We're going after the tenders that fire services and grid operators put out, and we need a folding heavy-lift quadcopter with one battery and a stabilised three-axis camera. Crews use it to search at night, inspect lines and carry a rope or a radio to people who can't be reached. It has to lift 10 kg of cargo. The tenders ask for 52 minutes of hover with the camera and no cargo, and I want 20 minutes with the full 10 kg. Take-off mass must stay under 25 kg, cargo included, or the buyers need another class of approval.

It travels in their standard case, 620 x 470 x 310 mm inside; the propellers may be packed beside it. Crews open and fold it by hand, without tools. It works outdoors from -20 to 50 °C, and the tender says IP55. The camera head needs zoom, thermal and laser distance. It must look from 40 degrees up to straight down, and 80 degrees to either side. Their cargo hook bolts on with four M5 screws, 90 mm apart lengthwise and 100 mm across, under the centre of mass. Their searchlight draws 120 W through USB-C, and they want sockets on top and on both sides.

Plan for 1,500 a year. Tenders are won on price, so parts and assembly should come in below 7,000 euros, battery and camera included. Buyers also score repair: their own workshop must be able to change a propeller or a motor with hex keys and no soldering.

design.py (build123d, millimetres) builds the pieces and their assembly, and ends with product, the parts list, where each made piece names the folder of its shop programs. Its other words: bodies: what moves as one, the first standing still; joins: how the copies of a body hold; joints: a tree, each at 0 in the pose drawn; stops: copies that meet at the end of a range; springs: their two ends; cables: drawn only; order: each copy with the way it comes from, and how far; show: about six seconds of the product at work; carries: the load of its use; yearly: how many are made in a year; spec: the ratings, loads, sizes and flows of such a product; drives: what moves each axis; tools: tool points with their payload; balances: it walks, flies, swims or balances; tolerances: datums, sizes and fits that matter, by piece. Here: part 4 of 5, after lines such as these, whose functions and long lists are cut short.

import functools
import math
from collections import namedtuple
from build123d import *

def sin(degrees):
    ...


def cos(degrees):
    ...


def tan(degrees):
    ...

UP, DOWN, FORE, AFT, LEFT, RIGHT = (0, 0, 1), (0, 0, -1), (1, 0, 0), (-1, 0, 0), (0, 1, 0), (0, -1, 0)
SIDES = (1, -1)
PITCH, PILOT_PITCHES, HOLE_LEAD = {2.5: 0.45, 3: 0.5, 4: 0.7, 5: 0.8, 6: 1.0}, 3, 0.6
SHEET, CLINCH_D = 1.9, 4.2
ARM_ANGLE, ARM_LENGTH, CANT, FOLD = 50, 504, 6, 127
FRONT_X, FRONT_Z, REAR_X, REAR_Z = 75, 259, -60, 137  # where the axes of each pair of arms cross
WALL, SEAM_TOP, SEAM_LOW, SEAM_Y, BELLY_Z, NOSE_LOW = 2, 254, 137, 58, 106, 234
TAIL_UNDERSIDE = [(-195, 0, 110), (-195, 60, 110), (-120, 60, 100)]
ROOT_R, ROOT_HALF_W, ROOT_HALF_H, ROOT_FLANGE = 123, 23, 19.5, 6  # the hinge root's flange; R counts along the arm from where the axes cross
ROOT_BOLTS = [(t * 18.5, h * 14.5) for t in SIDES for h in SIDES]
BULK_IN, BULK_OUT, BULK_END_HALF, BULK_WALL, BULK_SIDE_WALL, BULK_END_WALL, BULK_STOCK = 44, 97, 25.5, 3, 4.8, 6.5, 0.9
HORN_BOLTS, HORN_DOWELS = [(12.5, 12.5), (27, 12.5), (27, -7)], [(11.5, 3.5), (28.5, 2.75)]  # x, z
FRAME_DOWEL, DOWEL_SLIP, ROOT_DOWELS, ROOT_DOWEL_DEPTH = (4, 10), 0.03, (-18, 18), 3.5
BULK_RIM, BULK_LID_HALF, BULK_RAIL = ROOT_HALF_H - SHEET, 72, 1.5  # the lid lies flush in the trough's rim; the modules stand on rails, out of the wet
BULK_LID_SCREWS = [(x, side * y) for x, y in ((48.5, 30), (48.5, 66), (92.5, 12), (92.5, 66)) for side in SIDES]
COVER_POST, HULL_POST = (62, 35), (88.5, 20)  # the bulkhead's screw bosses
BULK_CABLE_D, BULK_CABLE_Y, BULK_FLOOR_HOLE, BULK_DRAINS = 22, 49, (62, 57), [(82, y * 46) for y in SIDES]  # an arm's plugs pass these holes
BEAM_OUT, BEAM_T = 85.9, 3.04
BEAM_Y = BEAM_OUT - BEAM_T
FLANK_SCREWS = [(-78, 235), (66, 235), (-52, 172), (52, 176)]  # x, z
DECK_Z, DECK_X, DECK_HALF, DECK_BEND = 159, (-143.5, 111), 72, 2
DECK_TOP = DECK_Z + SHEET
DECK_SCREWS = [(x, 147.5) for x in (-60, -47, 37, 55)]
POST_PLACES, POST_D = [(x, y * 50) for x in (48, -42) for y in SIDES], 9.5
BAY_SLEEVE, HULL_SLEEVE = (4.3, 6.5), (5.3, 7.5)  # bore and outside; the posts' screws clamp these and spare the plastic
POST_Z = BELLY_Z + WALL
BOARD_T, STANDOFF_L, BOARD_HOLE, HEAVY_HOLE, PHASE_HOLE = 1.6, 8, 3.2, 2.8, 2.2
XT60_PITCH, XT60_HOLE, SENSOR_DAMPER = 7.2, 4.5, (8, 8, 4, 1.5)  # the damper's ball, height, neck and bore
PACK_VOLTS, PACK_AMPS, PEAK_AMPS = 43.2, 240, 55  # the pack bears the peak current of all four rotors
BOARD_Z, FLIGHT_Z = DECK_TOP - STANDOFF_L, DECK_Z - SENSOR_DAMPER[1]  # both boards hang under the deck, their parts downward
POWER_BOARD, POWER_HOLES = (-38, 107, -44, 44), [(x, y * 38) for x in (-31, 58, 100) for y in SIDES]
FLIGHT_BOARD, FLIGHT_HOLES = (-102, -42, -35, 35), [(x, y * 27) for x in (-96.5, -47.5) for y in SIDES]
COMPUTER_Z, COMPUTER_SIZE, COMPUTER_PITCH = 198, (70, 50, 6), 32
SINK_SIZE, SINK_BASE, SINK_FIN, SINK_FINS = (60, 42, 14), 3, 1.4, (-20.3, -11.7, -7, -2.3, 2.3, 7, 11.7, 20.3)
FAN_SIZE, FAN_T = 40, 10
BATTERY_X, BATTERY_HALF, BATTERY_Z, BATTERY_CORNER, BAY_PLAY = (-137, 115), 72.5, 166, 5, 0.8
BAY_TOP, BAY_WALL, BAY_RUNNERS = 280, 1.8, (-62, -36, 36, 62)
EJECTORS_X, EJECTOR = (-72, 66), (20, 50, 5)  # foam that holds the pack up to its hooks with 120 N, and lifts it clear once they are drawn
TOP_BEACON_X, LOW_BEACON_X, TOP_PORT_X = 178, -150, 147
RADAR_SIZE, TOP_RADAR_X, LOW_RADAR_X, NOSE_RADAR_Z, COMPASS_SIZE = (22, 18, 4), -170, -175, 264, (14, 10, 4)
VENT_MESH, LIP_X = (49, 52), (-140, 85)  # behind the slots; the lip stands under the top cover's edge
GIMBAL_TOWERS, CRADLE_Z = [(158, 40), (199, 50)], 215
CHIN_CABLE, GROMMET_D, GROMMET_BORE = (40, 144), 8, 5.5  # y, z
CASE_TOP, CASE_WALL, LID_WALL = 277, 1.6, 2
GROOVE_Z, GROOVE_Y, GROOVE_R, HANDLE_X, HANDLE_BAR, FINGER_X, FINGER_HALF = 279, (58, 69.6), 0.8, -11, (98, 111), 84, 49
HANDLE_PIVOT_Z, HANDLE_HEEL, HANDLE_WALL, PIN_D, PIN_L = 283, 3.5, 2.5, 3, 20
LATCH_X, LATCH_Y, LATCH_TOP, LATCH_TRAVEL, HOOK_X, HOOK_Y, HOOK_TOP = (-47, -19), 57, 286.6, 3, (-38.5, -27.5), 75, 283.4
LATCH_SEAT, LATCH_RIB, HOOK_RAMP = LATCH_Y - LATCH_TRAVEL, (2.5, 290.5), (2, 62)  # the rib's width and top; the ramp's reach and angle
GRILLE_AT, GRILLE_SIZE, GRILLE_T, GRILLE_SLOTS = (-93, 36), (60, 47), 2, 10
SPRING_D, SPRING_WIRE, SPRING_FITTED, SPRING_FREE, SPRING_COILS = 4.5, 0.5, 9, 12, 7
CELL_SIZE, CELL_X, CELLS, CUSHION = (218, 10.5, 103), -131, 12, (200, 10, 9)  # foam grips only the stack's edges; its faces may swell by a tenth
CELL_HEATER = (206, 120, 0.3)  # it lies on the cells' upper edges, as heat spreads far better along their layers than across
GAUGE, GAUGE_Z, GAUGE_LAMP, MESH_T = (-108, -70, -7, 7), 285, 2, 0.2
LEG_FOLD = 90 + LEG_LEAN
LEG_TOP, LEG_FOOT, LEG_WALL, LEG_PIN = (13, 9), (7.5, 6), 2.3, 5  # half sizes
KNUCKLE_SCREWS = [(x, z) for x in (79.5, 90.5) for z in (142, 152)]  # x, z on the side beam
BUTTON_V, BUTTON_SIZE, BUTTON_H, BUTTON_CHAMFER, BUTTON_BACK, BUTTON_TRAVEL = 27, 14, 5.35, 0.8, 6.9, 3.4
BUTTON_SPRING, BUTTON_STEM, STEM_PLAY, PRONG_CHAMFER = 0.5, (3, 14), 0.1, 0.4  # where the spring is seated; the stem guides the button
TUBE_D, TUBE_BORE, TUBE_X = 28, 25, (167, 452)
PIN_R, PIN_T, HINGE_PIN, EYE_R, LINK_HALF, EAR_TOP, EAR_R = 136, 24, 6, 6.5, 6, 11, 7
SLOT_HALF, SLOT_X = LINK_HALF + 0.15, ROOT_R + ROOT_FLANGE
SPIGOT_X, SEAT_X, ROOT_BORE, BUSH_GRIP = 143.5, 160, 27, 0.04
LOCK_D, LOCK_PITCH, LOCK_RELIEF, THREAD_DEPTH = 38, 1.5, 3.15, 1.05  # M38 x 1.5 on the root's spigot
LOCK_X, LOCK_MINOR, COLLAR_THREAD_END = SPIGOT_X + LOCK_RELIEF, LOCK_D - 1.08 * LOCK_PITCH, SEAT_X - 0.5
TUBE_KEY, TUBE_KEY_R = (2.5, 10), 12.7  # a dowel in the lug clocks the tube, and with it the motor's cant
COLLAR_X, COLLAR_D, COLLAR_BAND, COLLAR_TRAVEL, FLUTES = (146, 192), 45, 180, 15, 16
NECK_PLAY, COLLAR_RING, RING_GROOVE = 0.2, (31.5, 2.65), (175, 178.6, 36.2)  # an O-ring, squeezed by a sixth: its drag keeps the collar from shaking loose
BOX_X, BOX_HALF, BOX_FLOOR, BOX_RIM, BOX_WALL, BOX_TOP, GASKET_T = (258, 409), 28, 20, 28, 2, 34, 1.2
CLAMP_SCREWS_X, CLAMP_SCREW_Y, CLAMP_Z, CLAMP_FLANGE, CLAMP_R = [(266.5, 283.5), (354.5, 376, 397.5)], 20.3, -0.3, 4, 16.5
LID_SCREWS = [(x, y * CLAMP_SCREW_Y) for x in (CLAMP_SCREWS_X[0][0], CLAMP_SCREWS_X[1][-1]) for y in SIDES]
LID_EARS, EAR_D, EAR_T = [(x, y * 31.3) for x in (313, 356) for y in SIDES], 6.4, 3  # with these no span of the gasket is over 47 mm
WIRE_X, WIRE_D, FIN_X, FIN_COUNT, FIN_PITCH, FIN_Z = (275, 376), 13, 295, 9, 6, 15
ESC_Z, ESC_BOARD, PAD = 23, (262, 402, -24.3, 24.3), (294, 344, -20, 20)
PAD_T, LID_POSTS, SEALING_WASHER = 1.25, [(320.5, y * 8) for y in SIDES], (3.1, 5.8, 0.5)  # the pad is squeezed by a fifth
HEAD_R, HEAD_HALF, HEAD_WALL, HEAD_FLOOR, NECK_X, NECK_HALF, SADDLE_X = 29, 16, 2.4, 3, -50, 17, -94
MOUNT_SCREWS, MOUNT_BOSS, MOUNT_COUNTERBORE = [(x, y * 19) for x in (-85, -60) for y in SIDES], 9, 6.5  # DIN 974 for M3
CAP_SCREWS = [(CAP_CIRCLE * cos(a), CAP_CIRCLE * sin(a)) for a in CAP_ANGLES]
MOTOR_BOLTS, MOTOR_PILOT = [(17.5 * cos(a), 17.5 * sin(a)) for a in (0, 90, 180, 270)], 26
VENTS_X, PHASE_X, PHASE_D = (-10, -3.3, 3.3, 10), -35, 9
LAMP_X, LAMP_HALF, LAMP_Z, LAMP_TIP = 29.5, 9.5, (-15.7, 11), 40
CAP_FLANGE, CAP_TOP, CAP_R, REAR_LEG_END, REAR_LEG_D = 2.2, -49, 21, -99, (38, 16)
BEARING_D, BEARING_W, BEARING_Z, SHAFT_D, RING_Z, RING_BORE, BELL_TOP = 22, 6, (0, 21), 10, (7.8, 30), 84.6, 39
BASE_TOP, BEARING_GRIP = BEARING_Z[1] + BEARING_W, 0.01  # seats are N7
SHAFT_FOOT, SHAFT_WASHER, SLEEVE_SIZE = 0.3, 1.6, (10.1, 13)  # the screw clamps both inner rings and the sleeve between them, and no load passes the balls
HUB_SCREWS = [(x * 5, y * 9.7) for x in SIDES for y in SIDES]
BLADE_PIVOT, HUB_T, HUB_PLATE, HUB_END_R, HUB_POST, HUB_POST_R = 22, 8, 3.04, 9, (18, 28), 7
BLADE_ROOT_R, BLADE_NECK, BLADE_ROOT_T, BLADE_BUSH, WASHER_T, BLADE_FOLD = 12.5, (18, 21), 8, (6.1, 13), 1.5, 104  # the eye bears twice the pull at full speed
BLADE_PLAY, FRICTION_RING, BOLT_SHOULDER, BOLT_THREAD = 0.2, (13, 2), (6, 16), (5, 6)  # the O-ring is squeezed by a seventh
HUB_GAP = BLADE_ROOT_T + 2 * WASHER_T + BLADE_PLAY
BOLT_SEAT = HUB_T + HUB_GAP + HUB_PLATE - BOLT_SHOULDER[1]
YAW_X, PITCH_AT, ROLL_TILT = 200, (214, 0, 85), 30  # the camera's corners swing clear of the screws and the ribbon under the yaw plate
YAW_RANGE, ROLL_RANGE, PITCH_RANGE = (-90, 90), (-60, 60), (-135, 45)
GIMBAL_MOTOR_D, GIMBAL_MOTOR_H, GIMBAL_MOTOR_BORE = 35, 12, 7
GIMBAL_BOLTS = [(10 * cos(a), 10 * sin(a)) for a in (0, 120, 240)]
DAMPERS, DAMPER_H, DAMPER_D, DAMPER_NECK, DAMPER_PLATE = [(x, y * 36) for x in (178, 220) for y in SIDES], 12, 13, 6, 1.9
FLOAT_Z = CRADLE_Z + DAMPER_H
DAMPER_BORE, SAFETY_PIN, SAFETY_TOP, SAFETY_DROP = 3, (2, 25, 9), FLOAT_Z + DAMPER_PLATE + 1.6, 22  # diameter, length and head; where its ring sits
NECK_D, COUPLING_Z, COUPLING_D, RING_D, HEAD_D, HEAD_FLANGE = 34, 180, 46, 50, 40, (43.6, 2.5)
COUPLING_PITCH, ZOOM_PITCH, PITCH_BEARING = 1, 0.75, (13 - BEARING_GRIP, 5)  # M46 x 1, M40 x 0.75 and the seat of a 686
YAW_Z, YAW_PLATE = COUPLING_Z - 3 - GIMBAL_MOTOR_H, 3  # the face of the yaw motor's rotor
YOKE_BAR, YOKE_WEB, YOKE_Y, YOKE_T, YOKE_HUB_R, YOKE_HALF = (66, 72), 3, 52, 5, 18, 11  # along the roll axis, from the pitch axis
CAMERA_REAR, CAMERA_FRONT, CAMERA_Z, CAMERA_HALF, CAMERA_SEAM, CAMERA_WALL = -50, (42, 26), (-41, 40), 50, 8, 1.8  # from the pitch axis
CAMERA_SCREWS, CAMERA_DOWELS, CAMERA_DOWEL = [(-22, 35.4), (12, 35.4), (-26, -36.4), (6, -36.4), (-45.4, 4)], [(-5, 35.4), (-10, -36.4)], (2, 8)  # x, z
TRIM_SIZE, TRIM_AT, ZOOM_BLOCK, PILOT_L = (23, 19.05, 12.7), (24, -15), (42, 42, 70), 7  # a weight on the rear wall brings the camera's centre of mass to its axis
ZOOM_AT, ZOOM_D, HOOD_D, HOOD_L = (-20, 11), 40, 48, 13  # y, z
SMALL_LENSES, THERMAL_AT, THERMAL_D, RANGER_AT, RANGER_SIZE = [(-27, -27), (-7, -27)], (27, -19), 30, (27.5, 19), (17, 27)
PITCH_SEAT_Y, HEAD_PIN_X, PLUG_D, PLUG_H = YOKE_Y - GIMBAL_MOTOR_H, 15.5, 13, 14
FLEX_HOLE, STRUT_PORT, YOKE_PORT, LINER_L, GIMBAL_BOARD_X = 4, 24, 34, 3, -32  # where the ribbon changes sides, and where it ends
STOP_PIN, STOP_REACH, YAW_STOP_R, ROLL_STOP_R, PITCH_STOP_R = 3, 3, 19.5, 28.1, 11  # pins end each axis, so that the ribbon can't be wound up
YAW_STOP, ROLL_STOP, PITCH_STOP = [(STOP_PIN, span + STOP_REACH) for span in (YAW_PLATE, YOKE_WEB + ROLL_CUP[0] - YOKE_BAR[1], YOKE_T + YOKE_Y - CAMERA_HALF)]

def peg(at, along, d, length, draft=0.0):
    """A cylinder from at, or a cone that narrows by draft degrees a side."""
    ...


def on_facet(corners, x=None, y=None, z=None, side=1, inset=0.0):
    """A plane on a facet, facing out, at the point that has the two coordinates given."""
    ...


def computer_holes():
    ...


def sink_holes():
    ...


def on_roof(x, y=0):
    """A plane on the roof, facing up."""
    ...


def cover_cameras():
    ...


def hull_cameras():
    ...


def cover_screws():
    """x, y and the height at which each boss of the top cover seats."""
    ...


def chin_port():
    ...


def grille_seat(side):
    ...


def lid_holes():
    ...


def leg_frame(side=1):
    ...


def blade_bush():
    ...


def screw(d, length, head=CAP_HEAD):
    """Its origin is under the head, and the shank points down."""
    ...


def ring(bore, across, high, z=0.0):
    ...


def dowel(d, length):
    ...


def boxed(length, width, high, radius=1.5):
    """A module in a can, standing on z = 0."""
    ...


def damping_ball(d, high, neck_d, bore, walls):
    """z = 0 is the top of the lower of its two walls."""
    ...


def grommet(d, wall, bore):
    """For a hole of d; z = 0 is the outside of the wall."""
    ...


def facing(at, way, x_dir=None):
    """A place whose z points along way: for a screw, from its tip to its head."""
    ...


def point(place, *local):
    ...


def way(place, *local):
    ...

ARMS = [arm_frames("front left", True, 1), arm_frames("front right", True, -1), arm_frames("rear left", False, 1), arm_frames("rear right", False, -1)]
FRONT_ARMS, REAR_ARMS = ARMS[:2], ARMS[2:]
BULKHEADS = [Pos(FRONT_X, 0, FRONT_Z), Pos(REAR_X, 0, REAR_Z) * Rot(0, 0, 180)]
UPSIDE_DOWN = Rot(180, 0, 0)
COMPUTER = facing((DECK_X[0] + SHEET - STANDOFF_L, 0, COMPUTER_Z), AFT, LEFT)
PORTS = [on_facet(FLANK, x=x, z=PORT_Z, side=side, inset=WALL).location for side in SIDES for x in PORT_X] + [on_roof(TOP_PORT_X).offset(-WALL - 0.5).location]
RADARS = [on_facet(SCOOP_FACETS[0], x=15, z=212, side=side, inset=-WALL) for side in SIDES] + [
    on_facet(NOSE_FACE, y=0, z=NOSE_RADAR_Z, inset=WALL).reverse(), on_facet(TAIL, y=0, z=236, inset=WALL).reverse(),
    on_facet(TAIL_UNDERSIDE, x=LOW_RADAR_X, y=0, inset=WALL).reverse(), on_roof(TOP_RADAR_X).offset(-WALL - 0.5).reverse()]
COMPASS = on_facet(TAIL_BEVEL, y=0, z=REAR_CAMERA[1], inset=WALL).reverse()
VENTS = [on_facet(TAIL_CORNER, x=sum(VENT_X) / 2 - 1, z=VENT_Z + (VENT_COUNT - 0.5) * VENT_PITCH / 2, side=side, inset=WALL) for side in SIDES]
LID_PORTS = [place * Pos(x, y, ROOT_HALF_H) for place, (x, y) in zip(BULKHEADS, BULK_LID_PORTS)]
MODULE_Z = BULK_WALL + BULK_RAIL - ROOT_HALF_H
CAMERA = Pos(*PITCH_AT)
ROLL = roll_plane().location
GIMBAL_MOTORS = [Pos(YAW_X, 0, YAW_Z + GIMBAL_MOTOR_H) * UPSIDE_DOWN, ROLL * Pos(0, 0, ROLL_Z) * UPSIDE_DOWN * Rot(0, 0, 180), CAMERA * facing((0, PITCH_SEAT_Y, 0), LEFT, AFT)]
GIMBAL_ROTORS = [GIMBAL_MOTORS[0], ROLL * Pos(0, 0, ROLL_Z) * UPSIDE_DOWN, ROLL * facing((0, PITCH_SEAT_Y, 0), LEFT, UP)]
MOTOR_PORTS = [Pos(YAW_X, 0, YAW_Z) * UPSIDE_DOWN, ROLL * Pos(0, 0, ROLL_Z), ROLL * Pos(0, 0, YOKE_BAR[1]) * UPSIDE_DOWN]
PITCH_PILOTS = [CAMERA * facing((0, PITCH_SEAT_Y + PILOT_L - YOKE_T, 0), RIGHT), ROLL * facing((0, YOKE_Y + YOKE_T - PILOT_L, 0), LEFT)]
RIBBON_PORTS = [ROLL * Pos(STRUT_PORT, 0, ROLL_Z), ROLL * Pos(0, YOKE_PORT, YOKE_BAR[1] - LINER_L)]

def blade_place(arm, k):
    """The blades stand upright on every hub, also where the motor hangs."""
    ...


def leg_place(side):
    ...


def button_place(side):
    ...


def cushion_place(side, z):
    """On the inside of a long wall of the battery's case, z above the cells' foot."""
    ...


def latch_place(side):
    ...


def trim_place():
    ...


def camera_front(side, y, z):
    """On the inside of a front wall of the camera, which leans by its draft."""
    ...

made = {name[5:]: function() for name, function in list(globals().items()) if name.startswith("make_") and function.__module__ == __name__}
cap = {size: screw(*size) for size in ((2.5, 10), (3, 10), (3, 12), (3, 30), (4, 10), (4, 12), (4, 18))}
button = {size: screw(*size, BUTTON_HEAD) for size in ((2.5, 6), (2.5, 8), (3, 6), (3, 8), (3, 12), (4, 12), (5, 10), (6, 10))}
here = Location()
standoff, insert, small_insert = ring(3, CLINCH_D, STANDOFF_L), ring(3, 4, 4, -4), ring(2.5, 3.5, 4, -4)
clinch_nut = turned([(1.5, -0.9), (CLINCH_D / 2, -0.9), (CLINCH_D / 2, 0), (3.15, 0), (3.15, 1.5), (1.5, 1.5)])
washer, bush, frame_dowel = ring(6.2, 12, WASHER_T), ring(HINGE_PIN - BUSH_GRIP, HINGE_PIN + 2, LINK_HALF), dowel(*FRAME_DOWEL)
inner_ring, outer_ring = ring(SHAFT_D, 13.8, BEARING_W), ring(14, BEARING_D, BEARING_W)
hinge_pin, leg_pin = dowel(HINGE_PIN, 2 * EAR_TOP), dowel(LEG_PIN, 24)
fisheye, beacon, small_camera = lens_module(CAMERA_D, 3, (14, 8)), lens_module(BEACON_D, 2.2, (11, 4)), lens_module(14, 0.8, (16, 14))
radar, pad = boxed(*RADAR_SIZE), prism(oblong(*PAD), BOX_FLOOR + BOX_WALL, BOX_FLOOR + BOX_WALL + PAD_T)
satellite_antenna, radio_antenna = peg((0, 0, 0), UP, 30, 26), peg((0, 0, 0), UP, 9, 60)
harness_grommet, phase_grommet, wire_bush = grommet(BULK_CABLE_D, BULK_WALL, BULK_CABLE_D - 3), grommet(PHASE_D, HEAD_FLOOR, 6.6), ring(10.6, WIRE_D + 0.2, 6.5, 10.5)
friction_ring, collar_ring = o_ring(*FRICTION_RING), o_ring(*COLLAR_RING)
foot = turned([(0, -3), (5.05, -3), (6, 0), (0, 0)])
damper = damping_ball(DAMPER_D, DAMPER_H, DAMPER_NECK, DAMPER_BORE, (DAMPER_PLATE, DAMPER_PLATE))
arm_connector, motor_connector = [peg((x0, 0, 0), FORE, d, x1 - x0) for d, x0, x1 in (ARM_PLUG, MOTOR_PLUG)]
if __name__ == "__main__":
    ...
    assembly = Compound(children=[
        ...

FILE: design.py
        *[arm.hinge * facing((ROOT_R + ROOT_DOWEL_DEPTH - 0.3, t, 0), AFT) * frame_dowel for arm in ARMS for t in ROOT_DOWELS],  # Root dowel
        *[place * Pos(0, 0, BULK_RIM) * made["bulkhead_lid"] for place in BULKHEADS],  # Bulkhead lid
        *[place * Pos(x, y, ROOT_HALF_H) * button[2.5, 8] for place in BULKHEADS for x, y in BULK_LID_SCREWS],  # Bulkhead screw, thread lock
        *[facing((0, y, 0), RIGHT, FORE) * made["side_beam"] for y in (BEAM_OUT, -BEAM_Y)],  # Side beam
        *[place * facing((x, side * BEAM_OUT, z), (0, side, 0)) * button[5, 10] for place in BULKHEADS for side in SIDES for x, z in HORN_BOLTS],  # Frame screw, thread lock
        *[BULKHEADS[0] * facing((BULK_FLOOR_HOLE[0], side * BULK_FLOOR_HOLE[1], -ROOT_HALF_H), DOWN) * harness_grommet for side in SIDES],  # Harness grommet
        *[BULKHEADS[1] * facing((BULK_IN + ROOT_HALF_H * tan(1), side * BULK_CABLE_Y, 0), (-cos(1), 0, -sin(1))) * harness_grommet for side in SIDES],  # Harness grommet
        here * made["deck"],  # Deck-1
        *[facing((x, side * (BEAM_Y - SHEET), z), (0, -side, 0)) * clinch_nut for side in SIDES for x, z in DECK_SCREWS],  # Deck nut
        *[facing((x, side * BEAM_OUT, z), (0, side, 0)) * button[3, 8] for side in SIDES for x, z in DECK_SCREWS],  # Deck screw
        *[facing((x, y, DECK_TOP), DOWN) * standoff for x, y in POWER_HOLES],  # Standoff
        *[facing((DECK_X[0] + SHEET, y, z), AFT) * standoff for y, z in computer_holes()],  # Standoff
        Pos(0, 0, BOARD_Z) * UPSIDE_DOWN * made["power_board"],  # Power board-1
        here * made["battery_socket"],  # Battery socket-1
        *[Pos(x, y, FLIGHT_Z) * damping_ball(*SENSOR_DAMPER, (BOARD_T, SHEET)) for x, y in FLIGHT_HOLES],  # Sensor damper
        Pos(0, 0, FLIGHT_Z) * UPSIDE_DOWN * made["flight_board"],  # Flight board-1
        *[facing((x, y, BOARD_Z - BOARD_T), DOWN) * button[3, 6] for x, y in POWER_HOLES],  # Board screw
        COMPUTER * made["computer"],  # Vision computer-1
        COMPUTER * Pos(0, 0, COMPUTER_SIZE[2]) * made["heat_sink"],  # Heat sink-1
        COMPUTER * Pos(0, 0, COMPUTER_SIZE[2] + SINK_SIZE[2]) * made["fan"],  # Fan-1
        *[COMPUTER * Pos(*hole.at) * Pos(0, 0, COMPUTER_SIZE[2] + SINK_SIZE[2] + FAN_T) * screw(3, 35) for hole in sink_holes()],  # Fan screw
        BULKHEADS[0] * Pos(65, 0, MODULE_Z) * boxed(32, 50, 9),  # Satellite receiver-1
        BULKHEADS[1] * Pos(65, 0, MODULE_Z) * boxed(32, 50, 10),  # Radio-1
        here * made["battery_bay"],  # Battery bay-1
        *[Pos(x, 0, DECK_TOP + BAY_WALL) * boxed(*EJECTOR) for x in EJECTORS_X],  # Ejector pad
        *[Pos(x, y, POST_Z) * made["payload_post"] for x, y in POST_PLACES],  # Payload post
        *[Pos(x, y, DECK_TOP) * ring(*BAY_SLEEVE, BAY_WALL) for x, y in POST_PLACES],  # Bay sleeve
        *[Pos(x, y, DECK_TOP + BAY_WALL) * button[4, 12] for x, y in POST_PLACES],  # Post screw
        # shells
        here * made["left_flank"],  # Left flank-1
        here * made["right_flank"],  # Right flank-1
        *[plane.reverse().location * boxed(*VENT_MESH, MESH_T) for plane in VENTS],  # Flank mesh
        *[facing((x, side * BEAM_OUT, z), (0, -side, 0)) * insert for side in SIDES for x, z in FLANK_SCREWS],  # Flank insert
        *[facing((x, side * BEAM_Y, z), (0, -side, 0)) * button[3, 6] for side in SIDES for x, z in FLANK_SCREWS],  # Flank screw
        here * made["hull"],  # Hull-1
        *[Pos(x, y, BELLY_Z) * ring(*HULL_SLEEVE, WALL) for x, y in POST_PLACES],  # Hull sleeve
        *[facing((x, y, BELLY_Z), DOWN) * button[5, 10] for x, y in POST_PLACES],  # Payload screw
        *[facing((FRONT_X + HULL_POST[0], side * HULL_POST[1], NOSE_LOW), DOWN) * button[3, 12] for side in SIDES],  # Nose screw
        *[place * grommet(GROMMET_D, WALL, GROMMET_BORE) for place in (chin_port().location, *LID_PORTS)],  # Grommet
        here * made["top_cover"],  # Top cover-1
        *[Pos(*at) * small_insert for at in cover_screws()[:6]],  # Cover insert
        *[Pos(x, y, z + 3) * cap[2.5, 10] for x, y, z in cover_screws()],  # Cover screw
        *[plane.offset(-WALL).location * fisheye for plane in cover_cameras() + hull_cameras()],  # Fisheye camera
        *[plane.offset(-WALL - 0.1).location * beacon for plane in (on_roof(TOP_BEACON_X), on_facet(TAIL_UNDERSIDE, x=LOW_BEACON_X, y=0))],  # Beacon
        *[plane.location * radar for plane in RADARS],  # Radar
        COMPASS.location * boxed(*COMPASS_SIZE),  # Compass-1
        *[place * made["port_socket"] for place in PORTS],  # Port socket
        *[place * made["port_cover"] for place in PORTS],  # Port cover
        # battery
        here * made["battery_case"],  # Battery case-1
        *[Pos(CELL_X, (k - (CELLS - 1) / 2) * CELL_SIZE[1], BATTERY_Z + CASE_WALL) * made["cell"] for k in range(CELLS)],  # Cell
        *[cushion_place(side, z) * boxed(*CUSHION) for side in SIDES for z in (CUSHION[1] / 2 + 1, CELL_SIZE[2] - CUSHION[1] / 2)],  # Cell cushion
        Pos(CELL_X + 108, 0, BATTERY_Z + CASE_WALL + CELL_SIZE[2]) * boxed(*CELL_HEATER),  # Cell heater-1
        here * made["battery_manager"],  # Battery manager-1
        here * made["battery_lid"],  # Battery lid-1
        here * made["battery_gauge"],  # Battery gauge-1
        *[grille_seat(side) * boxed(GRILLE_SIZE[1] - 0.2, GRILLE_SIZE[0] - 0.2, MESH_T, 2) for side in SIDES],  # Vent mesh
        *[grille_seat(side) * Pos(0, 0, MESH_T) * made["battery_grille"] for side in SIDES],  # Battery grille
        here * made["battery_handle"],  # Battery handle-1
        *[latch_place(side) * made["battery_latch"] for side in SIDES],  # Battery latch
        *[facing(hole.at, hole.along) * Pos(0, 0, 0.3) * made["lid_pin"] for hole in lid_holes()],  # Lid pin
        *[latch_place(side) * facing((0, LATCH_SEAT, 0), LEFT) * made["latch_spring"] for side in SIDES],  # Latch spring
        # front legs
        leg_frame(1) * made["left_knuckle"],  # Left knuckle-1
        leg_frame(-1) * made["right_knuckle"],  # Right knuckle-1
        *[facing((x, side * BEAM_Y, z), (0, -side, 0)) * button[3, 8] for side in SIDES for x, z in KNUCKLE_SCREWS],  # Knuckle screw, thread lock
        leg_place(1) * made["left_leg"],  # Left leg-1
        leg_place(-1) * made["right_leg"],  # Right leg-1
        *[leg_frame(side) * facing((0, -12, 0), LEFT) * leg_pin for side in SIDES],  # Leg pin
        *[button_place(side) * made["leg_button"] for side in SIDES],  # Leg button
        *[leg_frame(side) * facing((0, side * BUTTON_SPRING, BUTTON_V), (0, side, 0)) * made["latch_spring"] for side in SIDES],  # Latch spring
        *[button_place(side) * Pos(0, 0, BUTTON_H - BUTTON_STEM[1]) * dowel(*BUTTON_STEM) for side in SIDES],  # Button stem
        # arms
        *[arm.hinge * made["hinge_root"] for arm in ARMS],  # Hinge root
        *[arm.hinge * facing((SLOT_X, t, h), FORE) * cap[4, 12] for arm in ARMS for t, h in ROOT_BOLTS],  # Root screw, thread lock
        *[arm.hinge * Pos(PIN_R, PIN_T, -EAR_TOP) * hinge_pin for arm in ARMS],  # Hinge pin
        *[arm.hinge * made["hinge_lug"] for arm in ARMS],  # Hinge lug
        *[arm.hinge * Pos(PIN_R, PIN_T, z) * bush for arm in ARMS for z in (-LINK_HALF, 0)],  # Hinge bush
        *[arm.hinge * facing((sum(RING_GROOVE[:2]) / 2, 0, 0), FORE) * collar_ring for arm in ARMS],  # Collar ring
        *[arm.hinge * made["lock_collar"] for arm in ARMS],  # Lock collar
        *[arm.box * made["arm_tube"] for arm in ARMS],  # Arm tube
        *[arm.hinge * facing((SEAT_X + 0.5, -TUBE_KEY_R, 0), FORE) * dowel(*TUBE_KEY) for arm in ARMS],  # Tube key
        *[arm.box * arm_connector for arm in ARMS],  # Arm connector
        *[arm.box * motor_connector for arm in ARMS],  # Motor connector
        *[arm.box * made["controller_housing"] for arm in ARMS],  # Controller housing
        *[arm.box * Pos(x, 0, 0) * wire_bush for arm in ARMS for x in WIRE_X],  # Wire bush
        *[arm.box * pad for arm in ARMS],  # Thermal pad
        *[arm.box * Pos(0, 0, ESC_Z) * made["controller_board"] for arm in ARMS],  # Controller board
        *[arm.box * made["controller_gasket"] for arm in ARMS],  # Controller gasket
        *[arm.box * made["controller_lid"] for arm in ARMS],  # Controller lid
        *[arm.box * Pos(x, y, BOX_RIM + 1.5) * ring(*SEALING_WASHER) for arm in ARMS for x, y in LID_SCREWS],  # Sealing washer
        *[arm.box * Pos(x, y, BOX_RIM + 1.5 + SEALING_WASHER[2]) * cap[3, 12] for arm in ARMS for x, y in LID_SCREWS],  # Lid screw
        *[arm.box * Pos(x, y, BOX_RIM + GASKET_T + EAR_T) * cap[2.5, 10] for arm in ARMS for x, y in LID_EARS],  # Ear screw
        *[arm.box * made["narrow_clamp"] for arm in ARMS],  # Narrow clamp
        *[arm.box * made["wide_clamp"] for arm in ARMS],  # Wide clamp
        *[arm.box * facing((x, side * CLAMP_SCREW_Y, CLAMP_Z - CLAMP_FLANGE), DOWN) * cap[3, 10] for arm in ARMS for x in sum(CLAMP_SCREWS_X, ()) for side in SIDES],  # Clamp screw, thread lock
        *[arm.mount * made["motor_mount"] for arm in ARMS],  # Motor mount
        *[arm.mount * Pos(PHASE_X, 0, HEAD_HALF) * phase_grommet for arm in ARMS],  # Phase grommet
        *[arm.mount * made["mount_clamp"] for arm in ARMS],  # Mount clamp
        *[arm.mount * facing((x, y, CLAMP_Z - CLAMP_FLANGE), DOWN) * cap[3, 12] for arm in ARMS for x, y in MOUNT_SCREWS],  # Mount screw, thread lock
        *[arm.mount * made["lamp_lens"] for arm in ARMS],  # Lamp lens
        *[arm.mount * facing((LAMP_X - 4.6 - BOARD_T, 0, 0), FORE, LEFT) * made["lamp_board"] for arm in ARMS],  # Lamp board
        *[arm.mount * made["antenna_cap"] for arm in FRONT_ARMS],  # Antenna cap
        *[arm.mount * Pos(0, 0, CAP_TOP + 1.8) * satellite_antenna for arm in FRONT_ARMS],  # Satellite antenna
        *[arm.mount * made["rear_leg"] for arm in REAR_ARMS],  # Rear leg
        *[arm.mount * Pos(0, 0, REAR_LEG_END + 2.64) * radio_antenna for arm in REAR_ARMS],  # Radio antenna
        *[arm.mount * Pos(0, 0, REAR_LEG_END) * foot for arm in REAR_ARMS],  # Foot
        *[arm.mount * facing((x, y, -HEAD_HALF - CAP_FLANGE), DOWN) * screw(3, 8) for arm in ARMS for x, y in CAP_SCREWS],  # Cap screw
        # motors and propellers
        *[arm.mount * Pos(0, 0, HEAD_HALF) * made["motor_spacer"] for arm in FRONT_ARMS],  # Motor spacer
        *[arm.mount * facing((x, y, HEAD_HALF - HEAD_FLOOR), DOWN) * cap[4, 18] for arm in FRONT_ARMS for x, y in MOTOR_BOLTS],  # Front motor screw, thread lock
        *[arm.mount * facing((x, y, HEAD_HALF - HEAD_FLOOR), DOWN) * cap[4, 10] for arm in REAR_ARMS for x, y in MOTOR_BOLTS],  # Rear motor screw, thread lock
        *[arm.motor * made["motor_base"] for arm in ARMS],  # Motor base
        *[arm.motor * made["stator"] for arm in ARMS],  # Motor stator
        *[arm.motor * Pos(0, 0, z) * outer_ring for arm in ARMS for z in BEARING_Z],  # Motor bearing outer
        *[arm.motor * Pos(0, 0, z) * inner_ring for arm in ARMS for z in BEARING_Z],  # Motor bearing inner
        *[arm.motor * Pos(0, 0, BEARING_W) * made["bearing_sleeve"] for arm in ARMS],  # Bearing sleeve
        *[arm.motor * made["motor_shaft"] for arm in ARMS],  # Motor shaft
        *[arm.motor * made["motor_bell"] for arm in ARMS],  # Motor bell
        *[arm.motor * made["magnet_ring"] for arm in ARMS],  # Motor rotor
        *[arm.motor * Pos(0, 0, -SHAFT_WASHER) * ring(6.4, 12, SHAFT_WASHER) for arm in ARMS],  # Shaft washer
        *[arm.motor * facing((0, 0, -SHAFT_WASHER), DOWN) * button[6, 10] for arm in ARMS],  # Shaft screw, thread lock
        *[arm.hub * made["propeller_hub"] for arm in ARMS],  # Propeller hub
        *[arm.hub * Pos(0, 0, HUB_T + HUB_GAP) * made["hub_plate"] for arm in ARMS],  # Hub plate
        *[arm.hub * Pos(x, y, HUB_T + HUB_GAP + HUB_PLATE) * cap[3, 30] for arm in ARMS for x, y in HUB_SCREWS],  # Hub screw, thread lock
        *[blade_place(arm, k) * made["blade_ccw"] for arm in ARMS if arm.hand > 0 for k in (0, 1)],  # Propeller blade CCW
        *[blade_place(arm, k) * made["blade_cw"] for arm in ARMS if arm.hand < 0 for k in (0, 1)],  # Propeller blade CW
        *[blade_place(arm, k) * blade_bush() for arm in ARMS for k in (0, 1)],  # Blade bush
        *[arm.hub * Pos(x * BLADE_PIVOT, 0, z) * washer for arm in ARMS for x in SIDES for z in (HUB_T, HUB_T + HUB_GAP - WASHER_T)],  # Friction washer
        *[arm.hub * Pos(x * BLADE_PIVOT, 0, HUB_T + (WASHER_T + BLADE_PLAY) / 2) * friction_ring for arm in ARMS for x in SIDES],  # Friction ring
        *[arm.hub * Pos(x * BLADE_PIVOT, 0, BOLT_SEAT) * made["blade_bolt"] for arm in ARMS for x in SIDES],  # Blade bolt
        # gimbal
        Pos(0, 0, CRADLE_Z - DAMPER_PLATE) * made["damper_cradle"],  # Damper cradle-1
        *[facing((x, side * y, CRADLE_Z - DAMPER_PLATE), DOWN) * made["tapping_screw"] for x, y in GIMBAL_TOWERS for side in SIDES],  # Cradle screw
        *[Pos(x, y, CRADLE_Z) * damper for x, y in DAMPERS],  # Damper
        *[Pos(x, y, SAFETY_TOP) * made["safety_pin"] for x, y in DAMPERS],  # Safety pin
        *[Pos(x, y, SAFETY_TOP - SAFETY_DROP) * ring(SAFETY_PIN[0], SAFETY_PIN[2], 1.5, -1.5) for x, y in DAMPERS],  # Safety ring
        Pos(0, 0, FLOAT_Z) * made["damper_plate"],  # Damper plate-1
        Pos(YAW_X, 0, COUPLING_Z) * made["gimbal_neck"],  # Gimbal neck-1
        Pos(YAW_X, 0, COUPLING_Z) * made["gimbal_socket"],  # Gimbal socket-1
        *[Pos(YAW_X + x, y, FLOAT_Z + DAMPER_PLATE) * button[2.5, 6] for x, y in GIMBAL_BOLTS],  # Neck screw
        Pos(YAW_X, 0, COUPLING_Z) * made["coupling_ring"],  # Coupling ring-1
        Pos(YAW_X, 0, COUPLING_Z) * made["gimbal_head"],  # Gimbal head-1
        Pos(YAW_X + HEAD_PIN_X, 0, COUPLING_Z - 3) * dowel(3, 6),  # Head pin-1
        Pos(YAW_X, 0, COUPLING_Z) * peg((0, 0, 0), UP, PLUG_D, PLUG_H),  # Gimbal plug-1
        *[place * made["gimbal_stator"] for place in GIMBAL_MOTORS],  # Gimbal motor stator
        *[place * made["gimbal_rotor"] for place in GIMBAL_ROTORS],  # Gimbal motor rotor
        *[place * facing((x, y, -t), DOWN) * button[2.5, 6] for place, t in zip(GIMBAL_MOTORS, (3, 2.5, 2.5)) for x, y in GIMBAL_BOLTS],  # Stator screw, thread lock
        *[place * Pos(x, y, GIMBAL_MOTOR_H + 3) * button[2.5, 6] for place in GIMBAL_ROTORS[:2] for x, y in GIMBAL_BOLTS],  # Rotor screw, thread lock
        *[GIMBAL_ROTORS[2] * Pos(x, y, GIMBAL_MOTOR_H + YOKE_T) * button[2.5, 8] for x, y in GIMBAL_BOLTS],  # Pitch screw, thread lock
        ROLL * made["yaw_arm"],  # Yaw arm-1
        Pos(YAW_X - YAW_STOP_R, 0, YAW_Z - YAW_PLATE) * dowel(*YAW_STOP),  # Yaw stop pin-1
        ROLL * made["camera_yoke"],  # Camera yoke-1
        *[ROLL * Pos(0, side * ROLL_STOP_R, YOKE_BAR[1] - YOKE_WEB) * dowel(*ROLL_STOP) for side in SIDES],  # Roll stop pin
        *[place * ring(GIMBAL_MOTOR_BORE - 1.4, GIMBAL_MOTOR_BORE, LINER_L) for place in MOTOR_PORTS],  # Ribbon bush
        *[place * ring(GIMBAL_MOTOR_BORE - 1.4, GIMBAL_MOTOR_BORE, PILOT_L) for place in PITCH_PILOTS],  # Pilot sleeve
        *[place * ring(FLEX_HOLE - 1, FLEX_HOLE, LINER_L) for place in RIBBON_PORTS],  # Small ribbon bush
        *[ROLL * facing((0, side * (YOKE_Y + YOKE_T), 0), (0, side, 0), UP) * made["yoke_cap"] for side in SIDES],  # Yoke cap
        CAMERA * facing((0, -YOKE_Y - YOKE_T, 0), LEFT) * made["pitch_pin"],  # Pitch pin-1
        ROLL * facing((0, -YOKE_Y - YOKE_T, PITCH_STOP_R), LEFT) * dowel(*PITCH_STOP),  # Pitch stop pin-1
        CAMERA * facing((0, -CAMERA_HALF, 0), LEFT) * ring(6, 8.2, 5),  # Pitch bearing inner-1
        CAMERA * facing((0, -CAMERA_HALF, 0), LEFT) * ring(8.4, 13, 5),  # Pitch bearing outer-1
        CAMERA * made["zoom_shell"],  # Zoom shell-1
        CAMERA * made["thermal_shell"],  # Thermal shell-1
        *[CAMERA * facing((x, CAMERA_SEAM + 4, z), LEFT) * cap[2.5, 10] for x, z in CAMERA_SCREWS],  # Camera screw
        *[CAMERA * facing((x, CAMERA_SEAM - CAMERA_DOWEL[1] / 2, z), LEFT) * dowel(*CAMERA_DOWEL) for x, z in CAMERA_DOWELS],  # Camera dowel
        trim_place() * made["trim_weight"],  # Trim weight-1
        camera_front(-1, *ZOOM_AT) * made["zoom_module"],  # Zoom camera-1
        camera_front(-1, *ZOOM_AT) * Pos(0, 0, CAMERA_WALL) * made["lens_hood"],  # Lens hood-1
        camera_front(-1, *SMALL_LENSES[0]) * small_camera,  # Wide camera-1
        camera_front(-1, *SMALL_LENSES[1]) * small_camera,  # Wide thermal camera-1
        camera_front(1, *THERMAL_AT) * made["thermal_module"],  # Thermal camera-1
        camera_front(1, *RANGER_AT) * made["rangefinder"],  # Rangefinder-1
        CAMERA * facing((GIMBAL_BOARD_X, CAMERA_WALL - CAMERA_HALF, 0), LEFT, FORE) * boxed(18, 36, 5.5),  # Gimbal controller-1
    ])


# ================================================================ the product
GREY, BLACK, BLACK_PAINT, ANODISED = "#9b9ea3 plastic", "#1d1d1f plastic", "#1d1d1f paint", "black anodised"
CASTING, BAR, SHEET_ALLOY, STRONG_ALLOY = "aluminium A380", "aluminium 6061-T6", "aluminium 5052-H32", "aluminium 7075-T6"


def thread(male, d, pitch, start, end):
    return {"male": male, "d": d, "pitch": pitch, "from": list(start), "to": list(end)}


def shop_made(material, finish, *names, **more):
    return {name: {"folder": name.lower().replace(" ", "_"), "material": material, "finish": finish, **more} for name in names}


def standard(size, *names, **more):
    return {name: {"bought": size, **more} for name in names}


def black_screw(size, *names):
    return standard(size, *names, finish="black zinc flake")


def unit(name, sold_as, material, finish, grams, **more):
    return {name: {"bought": sold_as, "material": material, "finish": finish, "grams": grams, **more}}


def copies(name, count, group=0):
    """The copies of a piece, or the group-th run of count copies."""
    return [f"{name}-{group * count + k + 1}" for k in range(count)]


ROTOR_MOTOR = "frameless brushless outrunner motor 8017, 12S, 115 rpm/V, 2.7 N m in air of 50 C, 4.5 N m peak, sensorless"
GIMBAL_MOTOR = "brushless gimbal motor 35 x 12, hollow shaft, with bearings and magnetic encoder, 12 V, 0.1 N m"
PIECES = {
    **shop_made("PC-ABS", GREY, "Top cover", "Hull", "Left flank", "Right flank"),
    **shop_made("PC-ABS V0", GREY, "Battery case", "Battery lid", "Battery handle", "Battery latch"),
    **shop_made("PC-ABS V0", "#3a3c40 plastic", "Battery bay", "Battery grille"),
    **shop_made("PC-ABS", BLACK, "Antenna cap", "Controller lid", "Yoke cap"),
    **shop_made("PA6-GF30", BLACK, "Narrow clamp", "Wide clamp", "Rear leg", "Propeller blade CCW", "Propeller blade CW"),
    **shop_made("PA6-GF30", GREY, "Left leg", "Right leg"),
    **shop_made("PC", "clear", "Lamp lens"),
    **shop_made("silicone", GREY, "Port cover"),
    **shop_made("foam", "black rubber", "Controller gasket"),
    **shop_made(CASTING, "aluminium", "Bulkhead"),
    **shop_made(CASTING, BLACK_PAINT, "Controller housing", "Motor mount", "Mount clamp", "Motor base", "Motor bell", "Yaw arm", "Camera yoke", "Zoom shell", "Thermal shell"),
    **shop_made(STRONG_ALLOY, "black hard anodised", "Hinge lug"),
    **shop_made(CASTING, BLACK_PAINT, "Hinge root", threads=[thread(True, LOCK_D, LOCK_PITCH, (LOCK_X, 0, 0), (SEAT_X, 0, 0))]),
    **shop_made(CASTING, BLACK_PAINT, "Lock collar", threads=[thread(False, LOCK_D, LOCK_PITCH, (COLLAR_X[0], 0, 0), (COLLAR_THREAD_END, 0, 0))]),
    **shop_made(CASTING, "#9b9ea3 paint", "Left knuckle", "Right knuckle"),
    **shop_made(BAR, "aluminium", "Payload post"),
    **shop_made(STRONG_ALLOY, "aluminium", "Bearing sleeve"),
    **shop_made("brass C360", "brass", "Trim weight"),
    **shop_made(BAR, ANODISED, "Motor spacer", "Gimbal head"),
    **shop_made(BAR, ANODISED, "Gimbal neck", threads=[thread(True, COUPLING_D, COUPLING_PITCH, (0, 0, 0), (0, 0, 8))]),
    **shop_made(BAR, ANODISED, "Coupling ring", threads=[thread(False, COUPLING_D, COUPLING_PITCH, (0, 0, 0.5), (0, 0, 9.5))]),
    **shop_made(BAR, ANODISED, "Lens hood", threads=[thread(False, ZOOM_D, ZOOM_PITCH, (0, 0, 0), (0, 0, 5))]),
    **shop_made(STRONG_ALLOY, ANODISED, "Propeller hub", "Hub plate", "Side beam"),
    **shop_made(STRONG_ALLOY, "grey anodised", "Leg button"),
    **shop_made(SHEET_ALLOY, "aluminium", "Deck", "Bulkhead lid"),
    **shop_made(SHEET_ALLOY, ANODISED, "Damper cradle", "Damper plate"),
    **shop_made("aluminium 6063-T6", "aluminium", "Heat sink"),
    **shop_made("stainless steel 420", "stainless steel", "Motor shaft"),
    **shop_made("stainless steel 304", "stainless steel", "Latch spring"),
    **shop_made("stainless steel 303", "stainless steel", "Pitch pin"),
    **shop_made("FR4", "green plastic", "Power board", "Flight board", "Controller board", "Lamp board"),
    **black_screw("ISO7380 M2.5x6", "Neck screw", "Stator screw, thread lock", "Rotor screw, thread lock"),
    **black_screw("ISO7380 M2.5x8", "Pitch screw, thread lock", "Bulkhead screw, thread lock"),
    **black_screw("ISO7380 M3x6", "Board screw", "Flank screw"),
    **black_screw("ISO7380 M3x8", "Deck screw", "Knuckle screw, thread lock"),
    **black_screw("ISO7380 M3x12", "Nose screw"),
    **black_screw("ISO7380 M4x12", "Post screw"),
    **black_screw("ISO7380 M5x10", "Frame screw, thread lock", "Payload screw"),
    **black_screw("ISO7380 M6x10", "Shaft screw, thread lock"),
    **black_screw("ISO4762 M2.5x10", "Cover screw", "Ear screw", "Camera screw"),
    **black_screw("ISO4762 M3x8", "Cap screw"),
    **black_screw("ISO4762 M3x10", "Clamp screw, thread lock"),
    **black_screw("ISO4762 M3x12", "Lid screw", "Mount screw, thread lock"),
    **black_screw("ISO4762 M3x30", "Hub screw, thread lock"),
    **black_screw("ISO4762 M3x35", "Fan screw"),
    **black_screw("ISO4762 M4x10", "Rear motor screw, thread lock"),
    **black_screw("ISO4762 M4x12", "Root screw, thread lock"),
    **black_screw("ISO4762 M4x18", "Front motor screw, thread lock"),
    **black_screw("TAPPING 2.9x9.5", "Cradle screw"),
    **standard("CLINCH M3", "Deck nut"),
    **standard(f"STANDOFF M3x{STANDOFF_L}", "Standoff"),
    **standard("INSERT M3x4", "Flank insert"),
    **standard("INSERT M2.5x4", "Cover insert"),
    **standard(f"ISO2338 {LEG_PIN}x24", "Leg pin", finish="stainless steel"),
    **standard(f"ISO2338 {HINGE_PIN}x{2 * EAR_TOP}", "Hinge pin", finish="stainless steel"),
    **standard("ISO2338 3x6", "Head pin"),
    **standard("ISO2338 {}x{}".format(*FRAME_DOWEL), "Horn dowel", "Root dowel"),
    **standard("ISO2338 {}x{}".format(*TUBE_KEY), "Tube key"),
    **standard("ISO2338 {}x{}".format(*CAMERA_DOWEL), "Camera dowel"),

    **standard("ISO2338 {}x{}".format(*BUTTON_STEM), "Button stem", finish="stainless steel"),
    **standard("ISO2338 {}x{}".format(*YAW_STOP), "Yaw stop pin", finish="stainless steel"),
    **standard("ISO2338 {}x{}".format(*ROLL_STOP), "Roll stop pin", finish="stainless steel"),
    **standard("ISO2338 {}x{}".format(*PITCH_STOP), "Pitch stop pin", finish="stainless steel"),
    **standard("ISO7089 M6", "Shaft washer"),
    **standard(f"ORING {FRICTION_RING[0]}x{FRICTION_RING[1]}", "Friction ring"),
    **standard(f"ORING {COLLAR_RING[0]}x{COLLAR_RING[1]}", "Collar ring"),
    **standard("BEARING 6900", "Motor bearing outer", "Motor bearing inner"),
    **standard("BEARING 686", "Pitch bearing outer", "Pitch bearing inner"),
    **standard("FOOT 12x3", "Foot"),
    **unit("Blade bolt", "shoulder screw 6 x 16, short thread M5 x 6 with locking patch, 12.9", "alloy steel 12.9", "black zinc flake", 6.8,
           threads=[thread(True, BOLT_THREAD[0], PITCH[BOLT_THREAD[0]], (0, 0, -1), (0, 0, -BOLT_THREAD[1]))]),
    **unit("Lid pin", f"knurled hinge pin {PIN_D} x {PIN_L} for plastics", "stainless steel 303", "stainless steel", 1.1),
    **unit("Friction washer", "precision thrust washer 6.2 x 12 x 1.5, 0/-0.05", "acetal (POM)", "white plastic", 0.18),
    **unit("Blade bush", "knurled mould-in bush 6.1 x 13 x 8, length +-0.03", "brass", "brass", 7),
    **unit("Bay sleeve", "compression limiter M4, 4.3 x 6.5 x 1.8", "aluminium", "aluminium", 0.1),
    **unit("Hull sleeve", "compression limiter M5, 5.3 x 7.5 x 2", "aluminium", "aluminium", 0.12),
    **unit("Sealing washer", "sealing washer 3.1 x 5.8 x 0.5", "nylon", BLACK, 0.01),
    **unit("Hinge bush", "friction hinge bush 6 x 8 x 6, sprung steel with PTFE liner, 1.5 N m", "steel and PTFE", "steel", 1),
    **unit("Arm tube", f"carbon fibre tube {TUBE_D} x {TUBE_BORE}, cut and drilled", "carbon fibre", "#17171a plastic", 54),
    **unit("Motor stator", ROTOR_MOTOR, "electrical steel and copper", "copper", 332),
    **unit("Motor rotor", ROTOR_MOTOR, "steel and NdFeB", BLACK_PAINT, 121),
    **unit("Gimbal motor stator", GIMBAL_MOTOR, "aluminium and copper", ANODISED, 26, threads=[thread(False, 2.5, 0.45, (x, y, 0), (x, y, 4)) for x, y in GIMBAL_BOLTS]),
    **unit("Gimbal motor rotor", GIMBAL_MOTOR, "steel and NdFeB", ANODISED, 20,
           threads=[thread(False, 2.5, 0.45, (x, y, GIMBAL_MOTOR_H), (x, y, GIMBAL_MOTOR_H - 3.8)) for x, y in GIMBAL_BOLTS]),
    **unit("Cell", "lithium polymer pouch cell 3.6 V 29.45 Ah", "lithium polymer", "aluminium", 385),
    **unit("Battery manager", f"12S battery management module with protection, SMBus, 300 A fuse, thermistor, heater switch, power switch and floating receptacle, {PACK_AMPS} A", "potted electronics", BLACK, 140),
    **unit("Battery gauge", "charge gauge with four LEDs and touch key, 3.3 V", "potted electronics", "#3a3c40 plastic", 3),
    **unit("Vent mesh", "self-adhesive water-repellent polyester vent mesh 60 x 47, IPX5", "PET", BLACK, 0.3),
    **unit("Flank mesh", "self-adhesive water-repellent polyester vent mesh 49 x 52, IP55", "PET", BLACK, 0.3),
    **unit("Cell cushion", "self-adhesive foam strip 200 x 10 x 9", "foam", "black rubber", 2),
    **unit("Cell heater", "self-adhesive heating foil 206 x 120 x 0.3, 48 V 100 W", "PET", BLACK, 10),
    **unit("Ejector pad", "self-adhesive firm silicone foam pad 20 x 50 x 5", "foam", "black rubber", 1.8),
    **unit("Battery socket", f"keyed blade battery connector, 2 poles {PACK_AMPS} A and 3 data pins, board mount", "PBT and copper", BLACK, 34),
    **unit("Arm connector", "sealed keyed connector pair 20 x 30, 2 poles 60 A, 2 signal, 1 coaxial", "PBT and brass", BLACK, 14),
    **unit("Motor connector", "sealed keyed connector pair 25 x 30, 3 poles 60 A, 2 signal, 1 coaxial", "PBT and brass", BLACK, 20),
    **unit("Compass", "potted magnetometer module, I2C, 3.3 V", "potted electronics", BLACK, 1),
    **unit("Vision computer", "vision computer module in a sealed case, IP67, 12 V 20 W, 70 x 50", "electronics", "aluminium", 52),
    **unit("Fan", "splash-proof fan 40 x 10, IP55, 12 V 1 W", "PBT", BLACK, 15),
    **unit("Satellite receiver", "sealed dual-antenna RTK receiver module, IP67, 5 V 1 W", "electronics", "aluminium", 22),
    **unit("Radio", "sealed four-band data link module, IP67, 12 V 8 W", "electronics", "aluminium", 32),
    **unit("Satellite antenna", "multi-band helix GNSS antenna 30 x 26", "electronics", BLACK, 12),
    **unit("Radio antenna", "four-band dipole antenna 9 x 60", "electronics", BLACK, 5),
    **unit("Fisheye camera", "fisheye camera module, M12 lens, 3.3 V", "glass and plastic", "#08080a plastic", 5),
    **unit("Radar", "potted 60 GHz radar module 22 x 18, 5 V 1 W", "potted electronics", BLACK, 4),
    **unit("Beacon", "LED strobe beacon 12 V 1 W", "PC", "white plastic", 2),
    **unit("Port socket", "sealed USB-C port module with USB data and Power Delivery 3.1 source, 28 V in, dead until attached, then 5 to 28 V 5 A", "PBT and steel", BLACK, 6),
    **unit("Thermal pad", "self-adhesive thermal pad 50 x 40 x 1.25, 3 W/mK", "silicone", "grey rubber", 6),
    **unit("Damper", "gimbal damping ball 13 x 12, 40 Shore A", "silicone", "black rubber", 1.3),
    **unit("Sensor damper", "flight controller damping ball 8 x 8, 20 Shore A", "silicone", "black rubber", 0.4),
    **unit("Safety pin", "anti-drop pin for gimbal dampers 2 x 25", "PA6", BLACK, 0.15),
    **unit("Safety ring", "push-on ring for an anti-drop pin 2 x 9 x 1.5", "PA6", BLACK, 0.1),
    **unit("Grommet", "cable grommet 5.5 x 8 x 2", "rubber EPDM", "black rubber", 0.2),
    **unit("Harness grommet", "cable grommet 19 x 22 x 3", "rubber EPDM", "black rubber", 0.7),
    **unit("Phase grommet", "cable grommet 6.6 x 9 x 3", "rubber EPDM", "black rubber", 0.3),
    **unit("Wire bush", "cable bush 10.6 x 13.2 x 6.5", "silicone", "black rubber", 0.4),
    **unit("Ribbon bush", "cable bush 5.6 x 7 x 3", "silicone", "black rubber", 0.04),
    **unit("Pilot sleeve", "locating sleeve 5.6 x 7 x 7", "acetal (POM)", BLACK, 0.14),
    **unit("Small ribbon bush", "cable bush 3 x 4 x 3", "silicone", "black rubber", 0.02),
    **unit("Gimbal plug", "keyed circular connector plug, 12 poles, 3 A", "PBT and brass", BLACK, 5),
    **unit("Gimbal socket", "keyed circular connector socket, 12 poles, 3 A", "PBT and brass", BLACK, 9),
    **unit("Zoom camera", "zoom camera block 12 V 4 W", "glass and aluminium", "#08080a plastic", 215, threads=[thread(True, ZOOM_D, ZOOM_PITCH, (0, 0, CAMERA_WALL), (0, 0, 7))]),
    **unit("Wide camera", "wide-angle camera module 3.3 V", "glass and plastic", "#08080a plastic", 9),
    **unit("Wide thermal camera", "wide thermal camera core 3.3 V", "germanium and aluminium", "#08080a plastic", 14),
    **unit("Thermal camera", "thermal camera core 640 x 512 with lens, 5 V 1 W", "germanium and aluminium", "#08080a plastic", 62),
    **unit("Rangefinder", "laser rangefinder module 5 V 1 W", "glass and aluminium", "#08080a plastic", 28),
    **unit("Gimbal controller", "three-axis gimbal controller with IMU, 12 V 3 A", "electronics", "green plastic", 12),
}

# ---------------------------------------------------------------- what moves, and what is joined
HANDS = ("left", "right")
BODIES, JOINS, JOINTS, STOPS, SPRINGS, DRIVES = {"frame": []}, [], [], [], [], []


def join(how, host, *guests):
    JOINS.extend([guest, host, how] for guest in guests)


def joint(name, kind, on, members, place, at, axis, **more):
    """A joint, and the body of the same name that it moves."""
    BODIES[name] = members
    JOINTS.append({"name": name, "type": kind, "on": on, "moves": name, "at": point(place, *at), "axis": way(place, *axis), **more})


def stop(name, at, *between):
    STOPS.append({"joint": name, "at": at, "between": list(between)})


def blade_copy(i, k):
    """Each pair of diagonal arms shares one hand of blade."""
    return f"Propeller blade {'CCW' if ARMS[i].hand > 0 else 'CW'}-{2 * (i // 2) + k + 1}"


def arm_end(i):
    """The copies that only a front or only a rear arm has: its motor's screws, and what shuts its mount."""
    n = i % 2 + 1
    if ARMS[i].front:
        return copies("Front motor screw, thread lock", 4, i), [f"Antenna cap-{n}", f"Satellite antenna-{n}"]
    return copies("Rear motor screw, thread lock", 4, i - 2), [f"Rear leg-{n}", f"Radio antenna-{n}", f"Foot-{n}"]


HERE, ORIGIN = Location(), (0, 0, 0)
ROTOR_SPEED = 4450 * 6
UNLOCK = 360 * COLLAR_TRAVEL / LOCK_PITCH
for i, arm in enumerate(ARMS):
    n, fold, lock, rotor = i + 1, f"{arm.name} arm", f"{arm.name} lock", f"{arm.name} rotor"
    motor_screws, cover = arm_end(i)
    members = [f"{name}-{n}" for name in ("Hinge lug", "Tube key", "Arm tube", "Arm connector", "Motor connector", "Controller housing", "Thermal pad", "Controller board",
                                          "Controller gasket", "Controller lid", "Narrow clamp", "Wide clamp", "Motor mount", "Mount clamp", "Lamp lens", "Lamp board",
                                          "Phase grommet", "Motor base", "Motor stator")]
    members += copies("Lid screw", 4, i) + copies("Clamp screw, thread lock", 10, i) + copies("Mount screw, thread lock", 4, i) + copies("Cap screw", 4, i) + copies("Motor bearing outer", 2, i)
    members += copies("Hinge bush", 2, i) + copies("Wire bush", 2, i) + copies("Sealing washer", 4, i) + copies("Ear screw", 4, i)
    joint(fold, "hinge", "frame", members + motor_screws + cover + [f"Motor spacer-{n}"] * arm.front, arm.hinge, (PIN_R, PIN_T, 0), UP,
          range=[0, FOLD], after={lock: UNLOCK, f"{arm.name} blade 1": -arm.fold * BLADE_FOLD, f"{ARMS[(i + 2) % 4].name} rotor": 90},
          holds_by=[f"Lock collar-{n}", f"Hinge root-{n}"], lifted=not arm.front)
    stop(fold, 0, f"Hinge lug-{n}", f"Hinge root-{n}")
    stop(fold, FOLD, f"Hinge lug-{n}", f"Hinge root-{n}")
    joint(lock, "screw", fold, [f"Lock collar-{n}", f"Collar ring-{n}"], arm.hinge, (SEAT_X, 0, 0), FORE, pitch=LOCK_PITCH, range=[0, UNLOCK], comes_out=True,
          holds_by=[f"Collar ring-{n}", f"Hinge lug-{n}"])
    stop(lock, 0, f"Lock collar-{n}", f"Hinge lug-{n}")
    members = [f"{name}-{n}" for name in ("Motor shaft", "Motor bell", "Motor rotor", "Bearing sleeve", "Shaft washer", "Shaft screw, thread lock", "Propeller hub", "Hub plate")]
    members += copies("Motor bearing inner", 2, i) + copies("Hub screw, thread lock", 4, i) + copies("Friction washer", 4, i) + copies("Friction ring", 2, i) + copies("Blade bolt", 2, i)
    joint(rotor, "hinge", fold, members, arm.motor, (0, 0, BASE_TOP / 2), DOWN if arm.front else UP)
    DRIVES.append({"joint": rotor, "by": [f"Motor stator-{n}", f"Motor rotor-{n}"], "rated": 2.7, "peak": 4.5, "speed": ROTOR_SPEED})
    for k in (0, 1):
        name = f"{arm.name} blade {k + 1}"
        eye = [blade_copy(i, k), f"Blade bush-{2 * i + k + 1}"]
        joint(name, "hinge", rotor, eye, blade_place(arm, k), ORIGIN, UP, range=[-BLADE_FOLD, BLADE_FOLD], holds_by=[f"Friction ring-{2 * i + k + 1}", eye[0]])
        join("overmould", *eye[::-1])
    join("press", f"Hinge root-{n}", f"Hinge pin-{n}")
    join("press", f"Bulkhead-{i // 2 + 1}", *copies("Root dowel", 2, i))
    join("press", f"Hinge lug-{n}", f"Tube key-{n}", *copies("Hinge bush", 2, i))
    join("glue", f"Hinge lug-{n}", f"Arm tube-{n}", f"Arm connector-{n}")
    join("glue", f"Arm tube-{n}", f"Motor connector-{n}")
    join("clamp", f"Arm tube-{n}", f"Narrow clamp-{n}", f"Wide clamp-{n}", f"Mount clamp-{n}")
    join("glue", f"Lamp lens-{n}", f"Motor mount-{n}", f"Lamp board-{n}")
    join("snap", f"Motor mount-{n}", f"Phase grommet-{n}")
    join("press", f"Controller housing-{n}", *copies("Wire bush", 2, i))
    join("glue", f"Controller housing-{n}", f"Thermal pad-{n}", f"Controller gasket-{n}")
    join("glue", cover[0], *cover[1:])
    join("glue", f"Motor base-{n}", f"Motor stator-{n}")
    join("press", f"Motor base-{n}", *copies("Motor bearing outer", 2, i))
    join("press", f"Motor shaft-{n}", f"Motor bell-{n}", *copies("Motor bearing inner", 2, i))
    join("glue", f"Motor bell-{n}", f"Motor rotor-{n}")

BATTERY = ["Battery case-1", "Cell heater-1", "Battery lid-1", "Battery manager-1", "Battery gauge-1", *copies("Cell", CELLS), *copies("Cell cushion", 4), *copies("Lid pin", 6)]
BATTERY += [copy for name in ("Vent mesh", "Battery grille", "Latch spring") for copy in copies(name, 2)]
joint("battery", "slide", "frame", BATTERY, HERE, (0, 0, BATTERY_Z), UP, range=[0, 130], comes_out=True, holds_by="hand", after={f"{hand} latch": LATCH_TRAVEL for hand in HANDS})
stop("battery", 0, "Battery case-1", "Battery bay-1")
joint("handle", "hinge", "battery", ["Battery handle-1"], HERE, (HANDLE_X, 0, HANDLE_PIVOT_Z), RIGHT, range=[0, 90], holds_by="hand")
for n, (hand, side) in enumerate(zip(HANDS, SIDES), 1):
    latch, leg, button = f"{hand} latch", f"{hand} leg", f"{hand} leg button"
    shank, knuckle, flank = (f"{hand.title()} {piece}-1" for piece in ("leg", "knuckle", "flank"))
    joint(latch, "slide", "battery", [f"Battery latch-{n}"], latch_place(side), (0, LATCH_Y, 0), RIGHT, range=[0, LATCH_TRAVEL])
    SPRINGS.append({"copy": f"Latch spring-{n}", "from": ["battery", point(latch_place(side), 0, LATCH_SEAT, 0)], "to": [latch, point(latch_place(side), 0, LATCH_SEAT + SPRING_FITTED, 0)]})
    joint(leg, "hinge", "frame", [shank], leg_frame(side), ORIGIN, LEFT, range=[0, LEG_FOLD], after={button: BUTTON_TRAVEL}, holds_by=[f"Leg button-{n}", shank], lifted=True)
    joint(button, "slide", "frame", [f"Leg button-{n}", f"Button stem-{n}"], button_place(side), ORIGIN, DOWN, range=[0, BUTTON_TRAVEL])
    SPRINGS.append({"copy": f"Latch spring-{n + 2}", "from": ["frame", point(leg_frame(side), 0, side * BUTTON_SPRING, BUTTON_V)],
                    "to": [button, point(leg_frame(side), 0, side * (BUTTON_SPRING + SPRING_FITTED), BUTTON_V)]})
    for name, end, moving, fixed in ((latch, LATCH_TRAVEL, f"Battery latch-{n}", "Battery lid-1"), (leg, LEG_FOLD, shank, knuckle), (button, BUTTON_TRAVEL, f"Leg button-{n}", knuckle)):
        stop(name, 0, moving, fixed)
        stop(name, end, moving, fixed)
    join("press", knuckle, f"Leg pin-{n}")
    join("press", f"Leg button-{n}", f"Button stem-{n}")
    join("press", flank, *copies("Flank insert", 4, n - 1), f"Cover insert-{n}", f"Cover insert-{n + 2}")  # knurled inserts, melted in
    join("glue", flank, f"Radar-{n}", f"Flank mesh-{n}", *copies("Port socket", 2, n - 1))

for n, place in enumerate(PORTS, 1):
    joint(f"port cover {n}", "slide", "frame", [f"Port cover-{n}"], place, ORIGIN, UP, range=[0, 8], loose=True)  # squeezed a tenth a side in its window, with no tether

joint("gimbal yaw", "hinge", "frame", ["Gimbal motor rotor-1", "Yaw arm-1", "Yaw stop pin-1", "Gimbal motor stator-2", *copies("Ribbon bush", 2), "Small ribbon bush-1",
                                       *copies("Rotor screw, thread lock", 3), *copies("Stator screw, thread lock", 3, 1)], HERE, (YAW_X, 0, YAW_Z), UP, range=list(YAW_RANGE))
joint("gimbal roll", "hinge", "gimbal yaw", ["Gimbal motor rotor-2", "Camera yoke-1", "Gimbal motor rotor-3", "Pitch pin-1", "Pitch bearing inner-1", *copies("Yoke cap", 2),
                                             "Ribbon bush-3", "Pilot sleeve-2", "Small ribbon bush-2", *copies("Rotor screw, thread lock", 3, 1), *copies("Pitch screw, thread lock", 3),
                                             *copies("Roll stop pin", 2), "Pitch stop pin-1"],
      ROLL, (0, 0, YOKE_BAR[1]), DOWN, range=list(ROLL_RANGE))
joint("gimbal pitch", "hinge", "gimbal roll", ["Gimbal motor stator-3", "Pitch bearing outer-1", "Zoom shell-1", "Thermal shell-1", "Zoom camera-1", "Lens hood-1", "Wide camera-1",
                                               "Wide thermal camera-1", "Thermal camera-1", "Rangefinder-1", "Gimbal controller-1", "Pilot sleeve-1", "Trim weight-1",
                                               *copies("Stator screw, thread lock", 3, 2), *copies("Camera screw", 5), *copies("Camera dowel", 2)],
      CAMERA, ORIGIN, RIGHT, range=list(PITCH_RANGE))
for yaw_end, roll_end, roll_pin, pitch_end in zip(YAW_RANGE, ROLL_RANGE, copies("Roll stop pin", 2)[::-1], PITCH_RANGE):
    stop("gimbal yaw", yaw_end, "Yaw stop pin-1", "Gimbal head-1")
    stop("gimbal roll", roll_end, roll_pin, "Yaw arm-1")
    stop("gimbal pitch", pitch_end, "Zoom shell-1", "Pitch stop pin-1")
DRIVES += [{"joint": f"gimbal {axis}", "by": [f"Gimbal motor stator-{n}", f"Gimbal motor rotor-{n}"], "rated": 0.1, "peak": 0.25, "speed": 100}
           for n, axis in enumerate(("yaw", "roll", "pitch"), 1)]
join("press", "Deck-1", *copies("Deck nut", 8), *copies("Standoff", 10))
join("snap", "Deck-1", *copies("Sensor damper", 4))
join("snap", "Flight board-1", *copies("Sensor damper", 4))
join("glue", "Battery bay-1", *copies("Ejector pad", 2))
join("solder", "Power board-1", "Battery socket-1")
join("glue", "Bulkhead-1", "Satellite receiver-1")
join("glue", "Bulkhead-2", "Radio-1")
for k in (0, 1):
    join("snap", f"Bulkhead-{k + 1}", *copies("Harness grommet", 2, k))
    join("press", f"Bulkhead-{k + 1}", *copies("Horn dowel", 4, k))
    join("snap", f"Bulkhead lid-{k + 1}", f"Grommet-{k + 2}")
join("glue", "Top cover-1", *copies("Fisheye camera", 8), "Beacon-1", "Radar-3", "Radar-6", "Compass-1", "Port socket-5")
join("glue", "Hull-1", *copies("Fisheye camera", 2, 4), "Beacon-2", "Radar-4", "Radar-5")
join("press", "Hull-1", *copies("Cover insert", 2, 2))  # melted in too
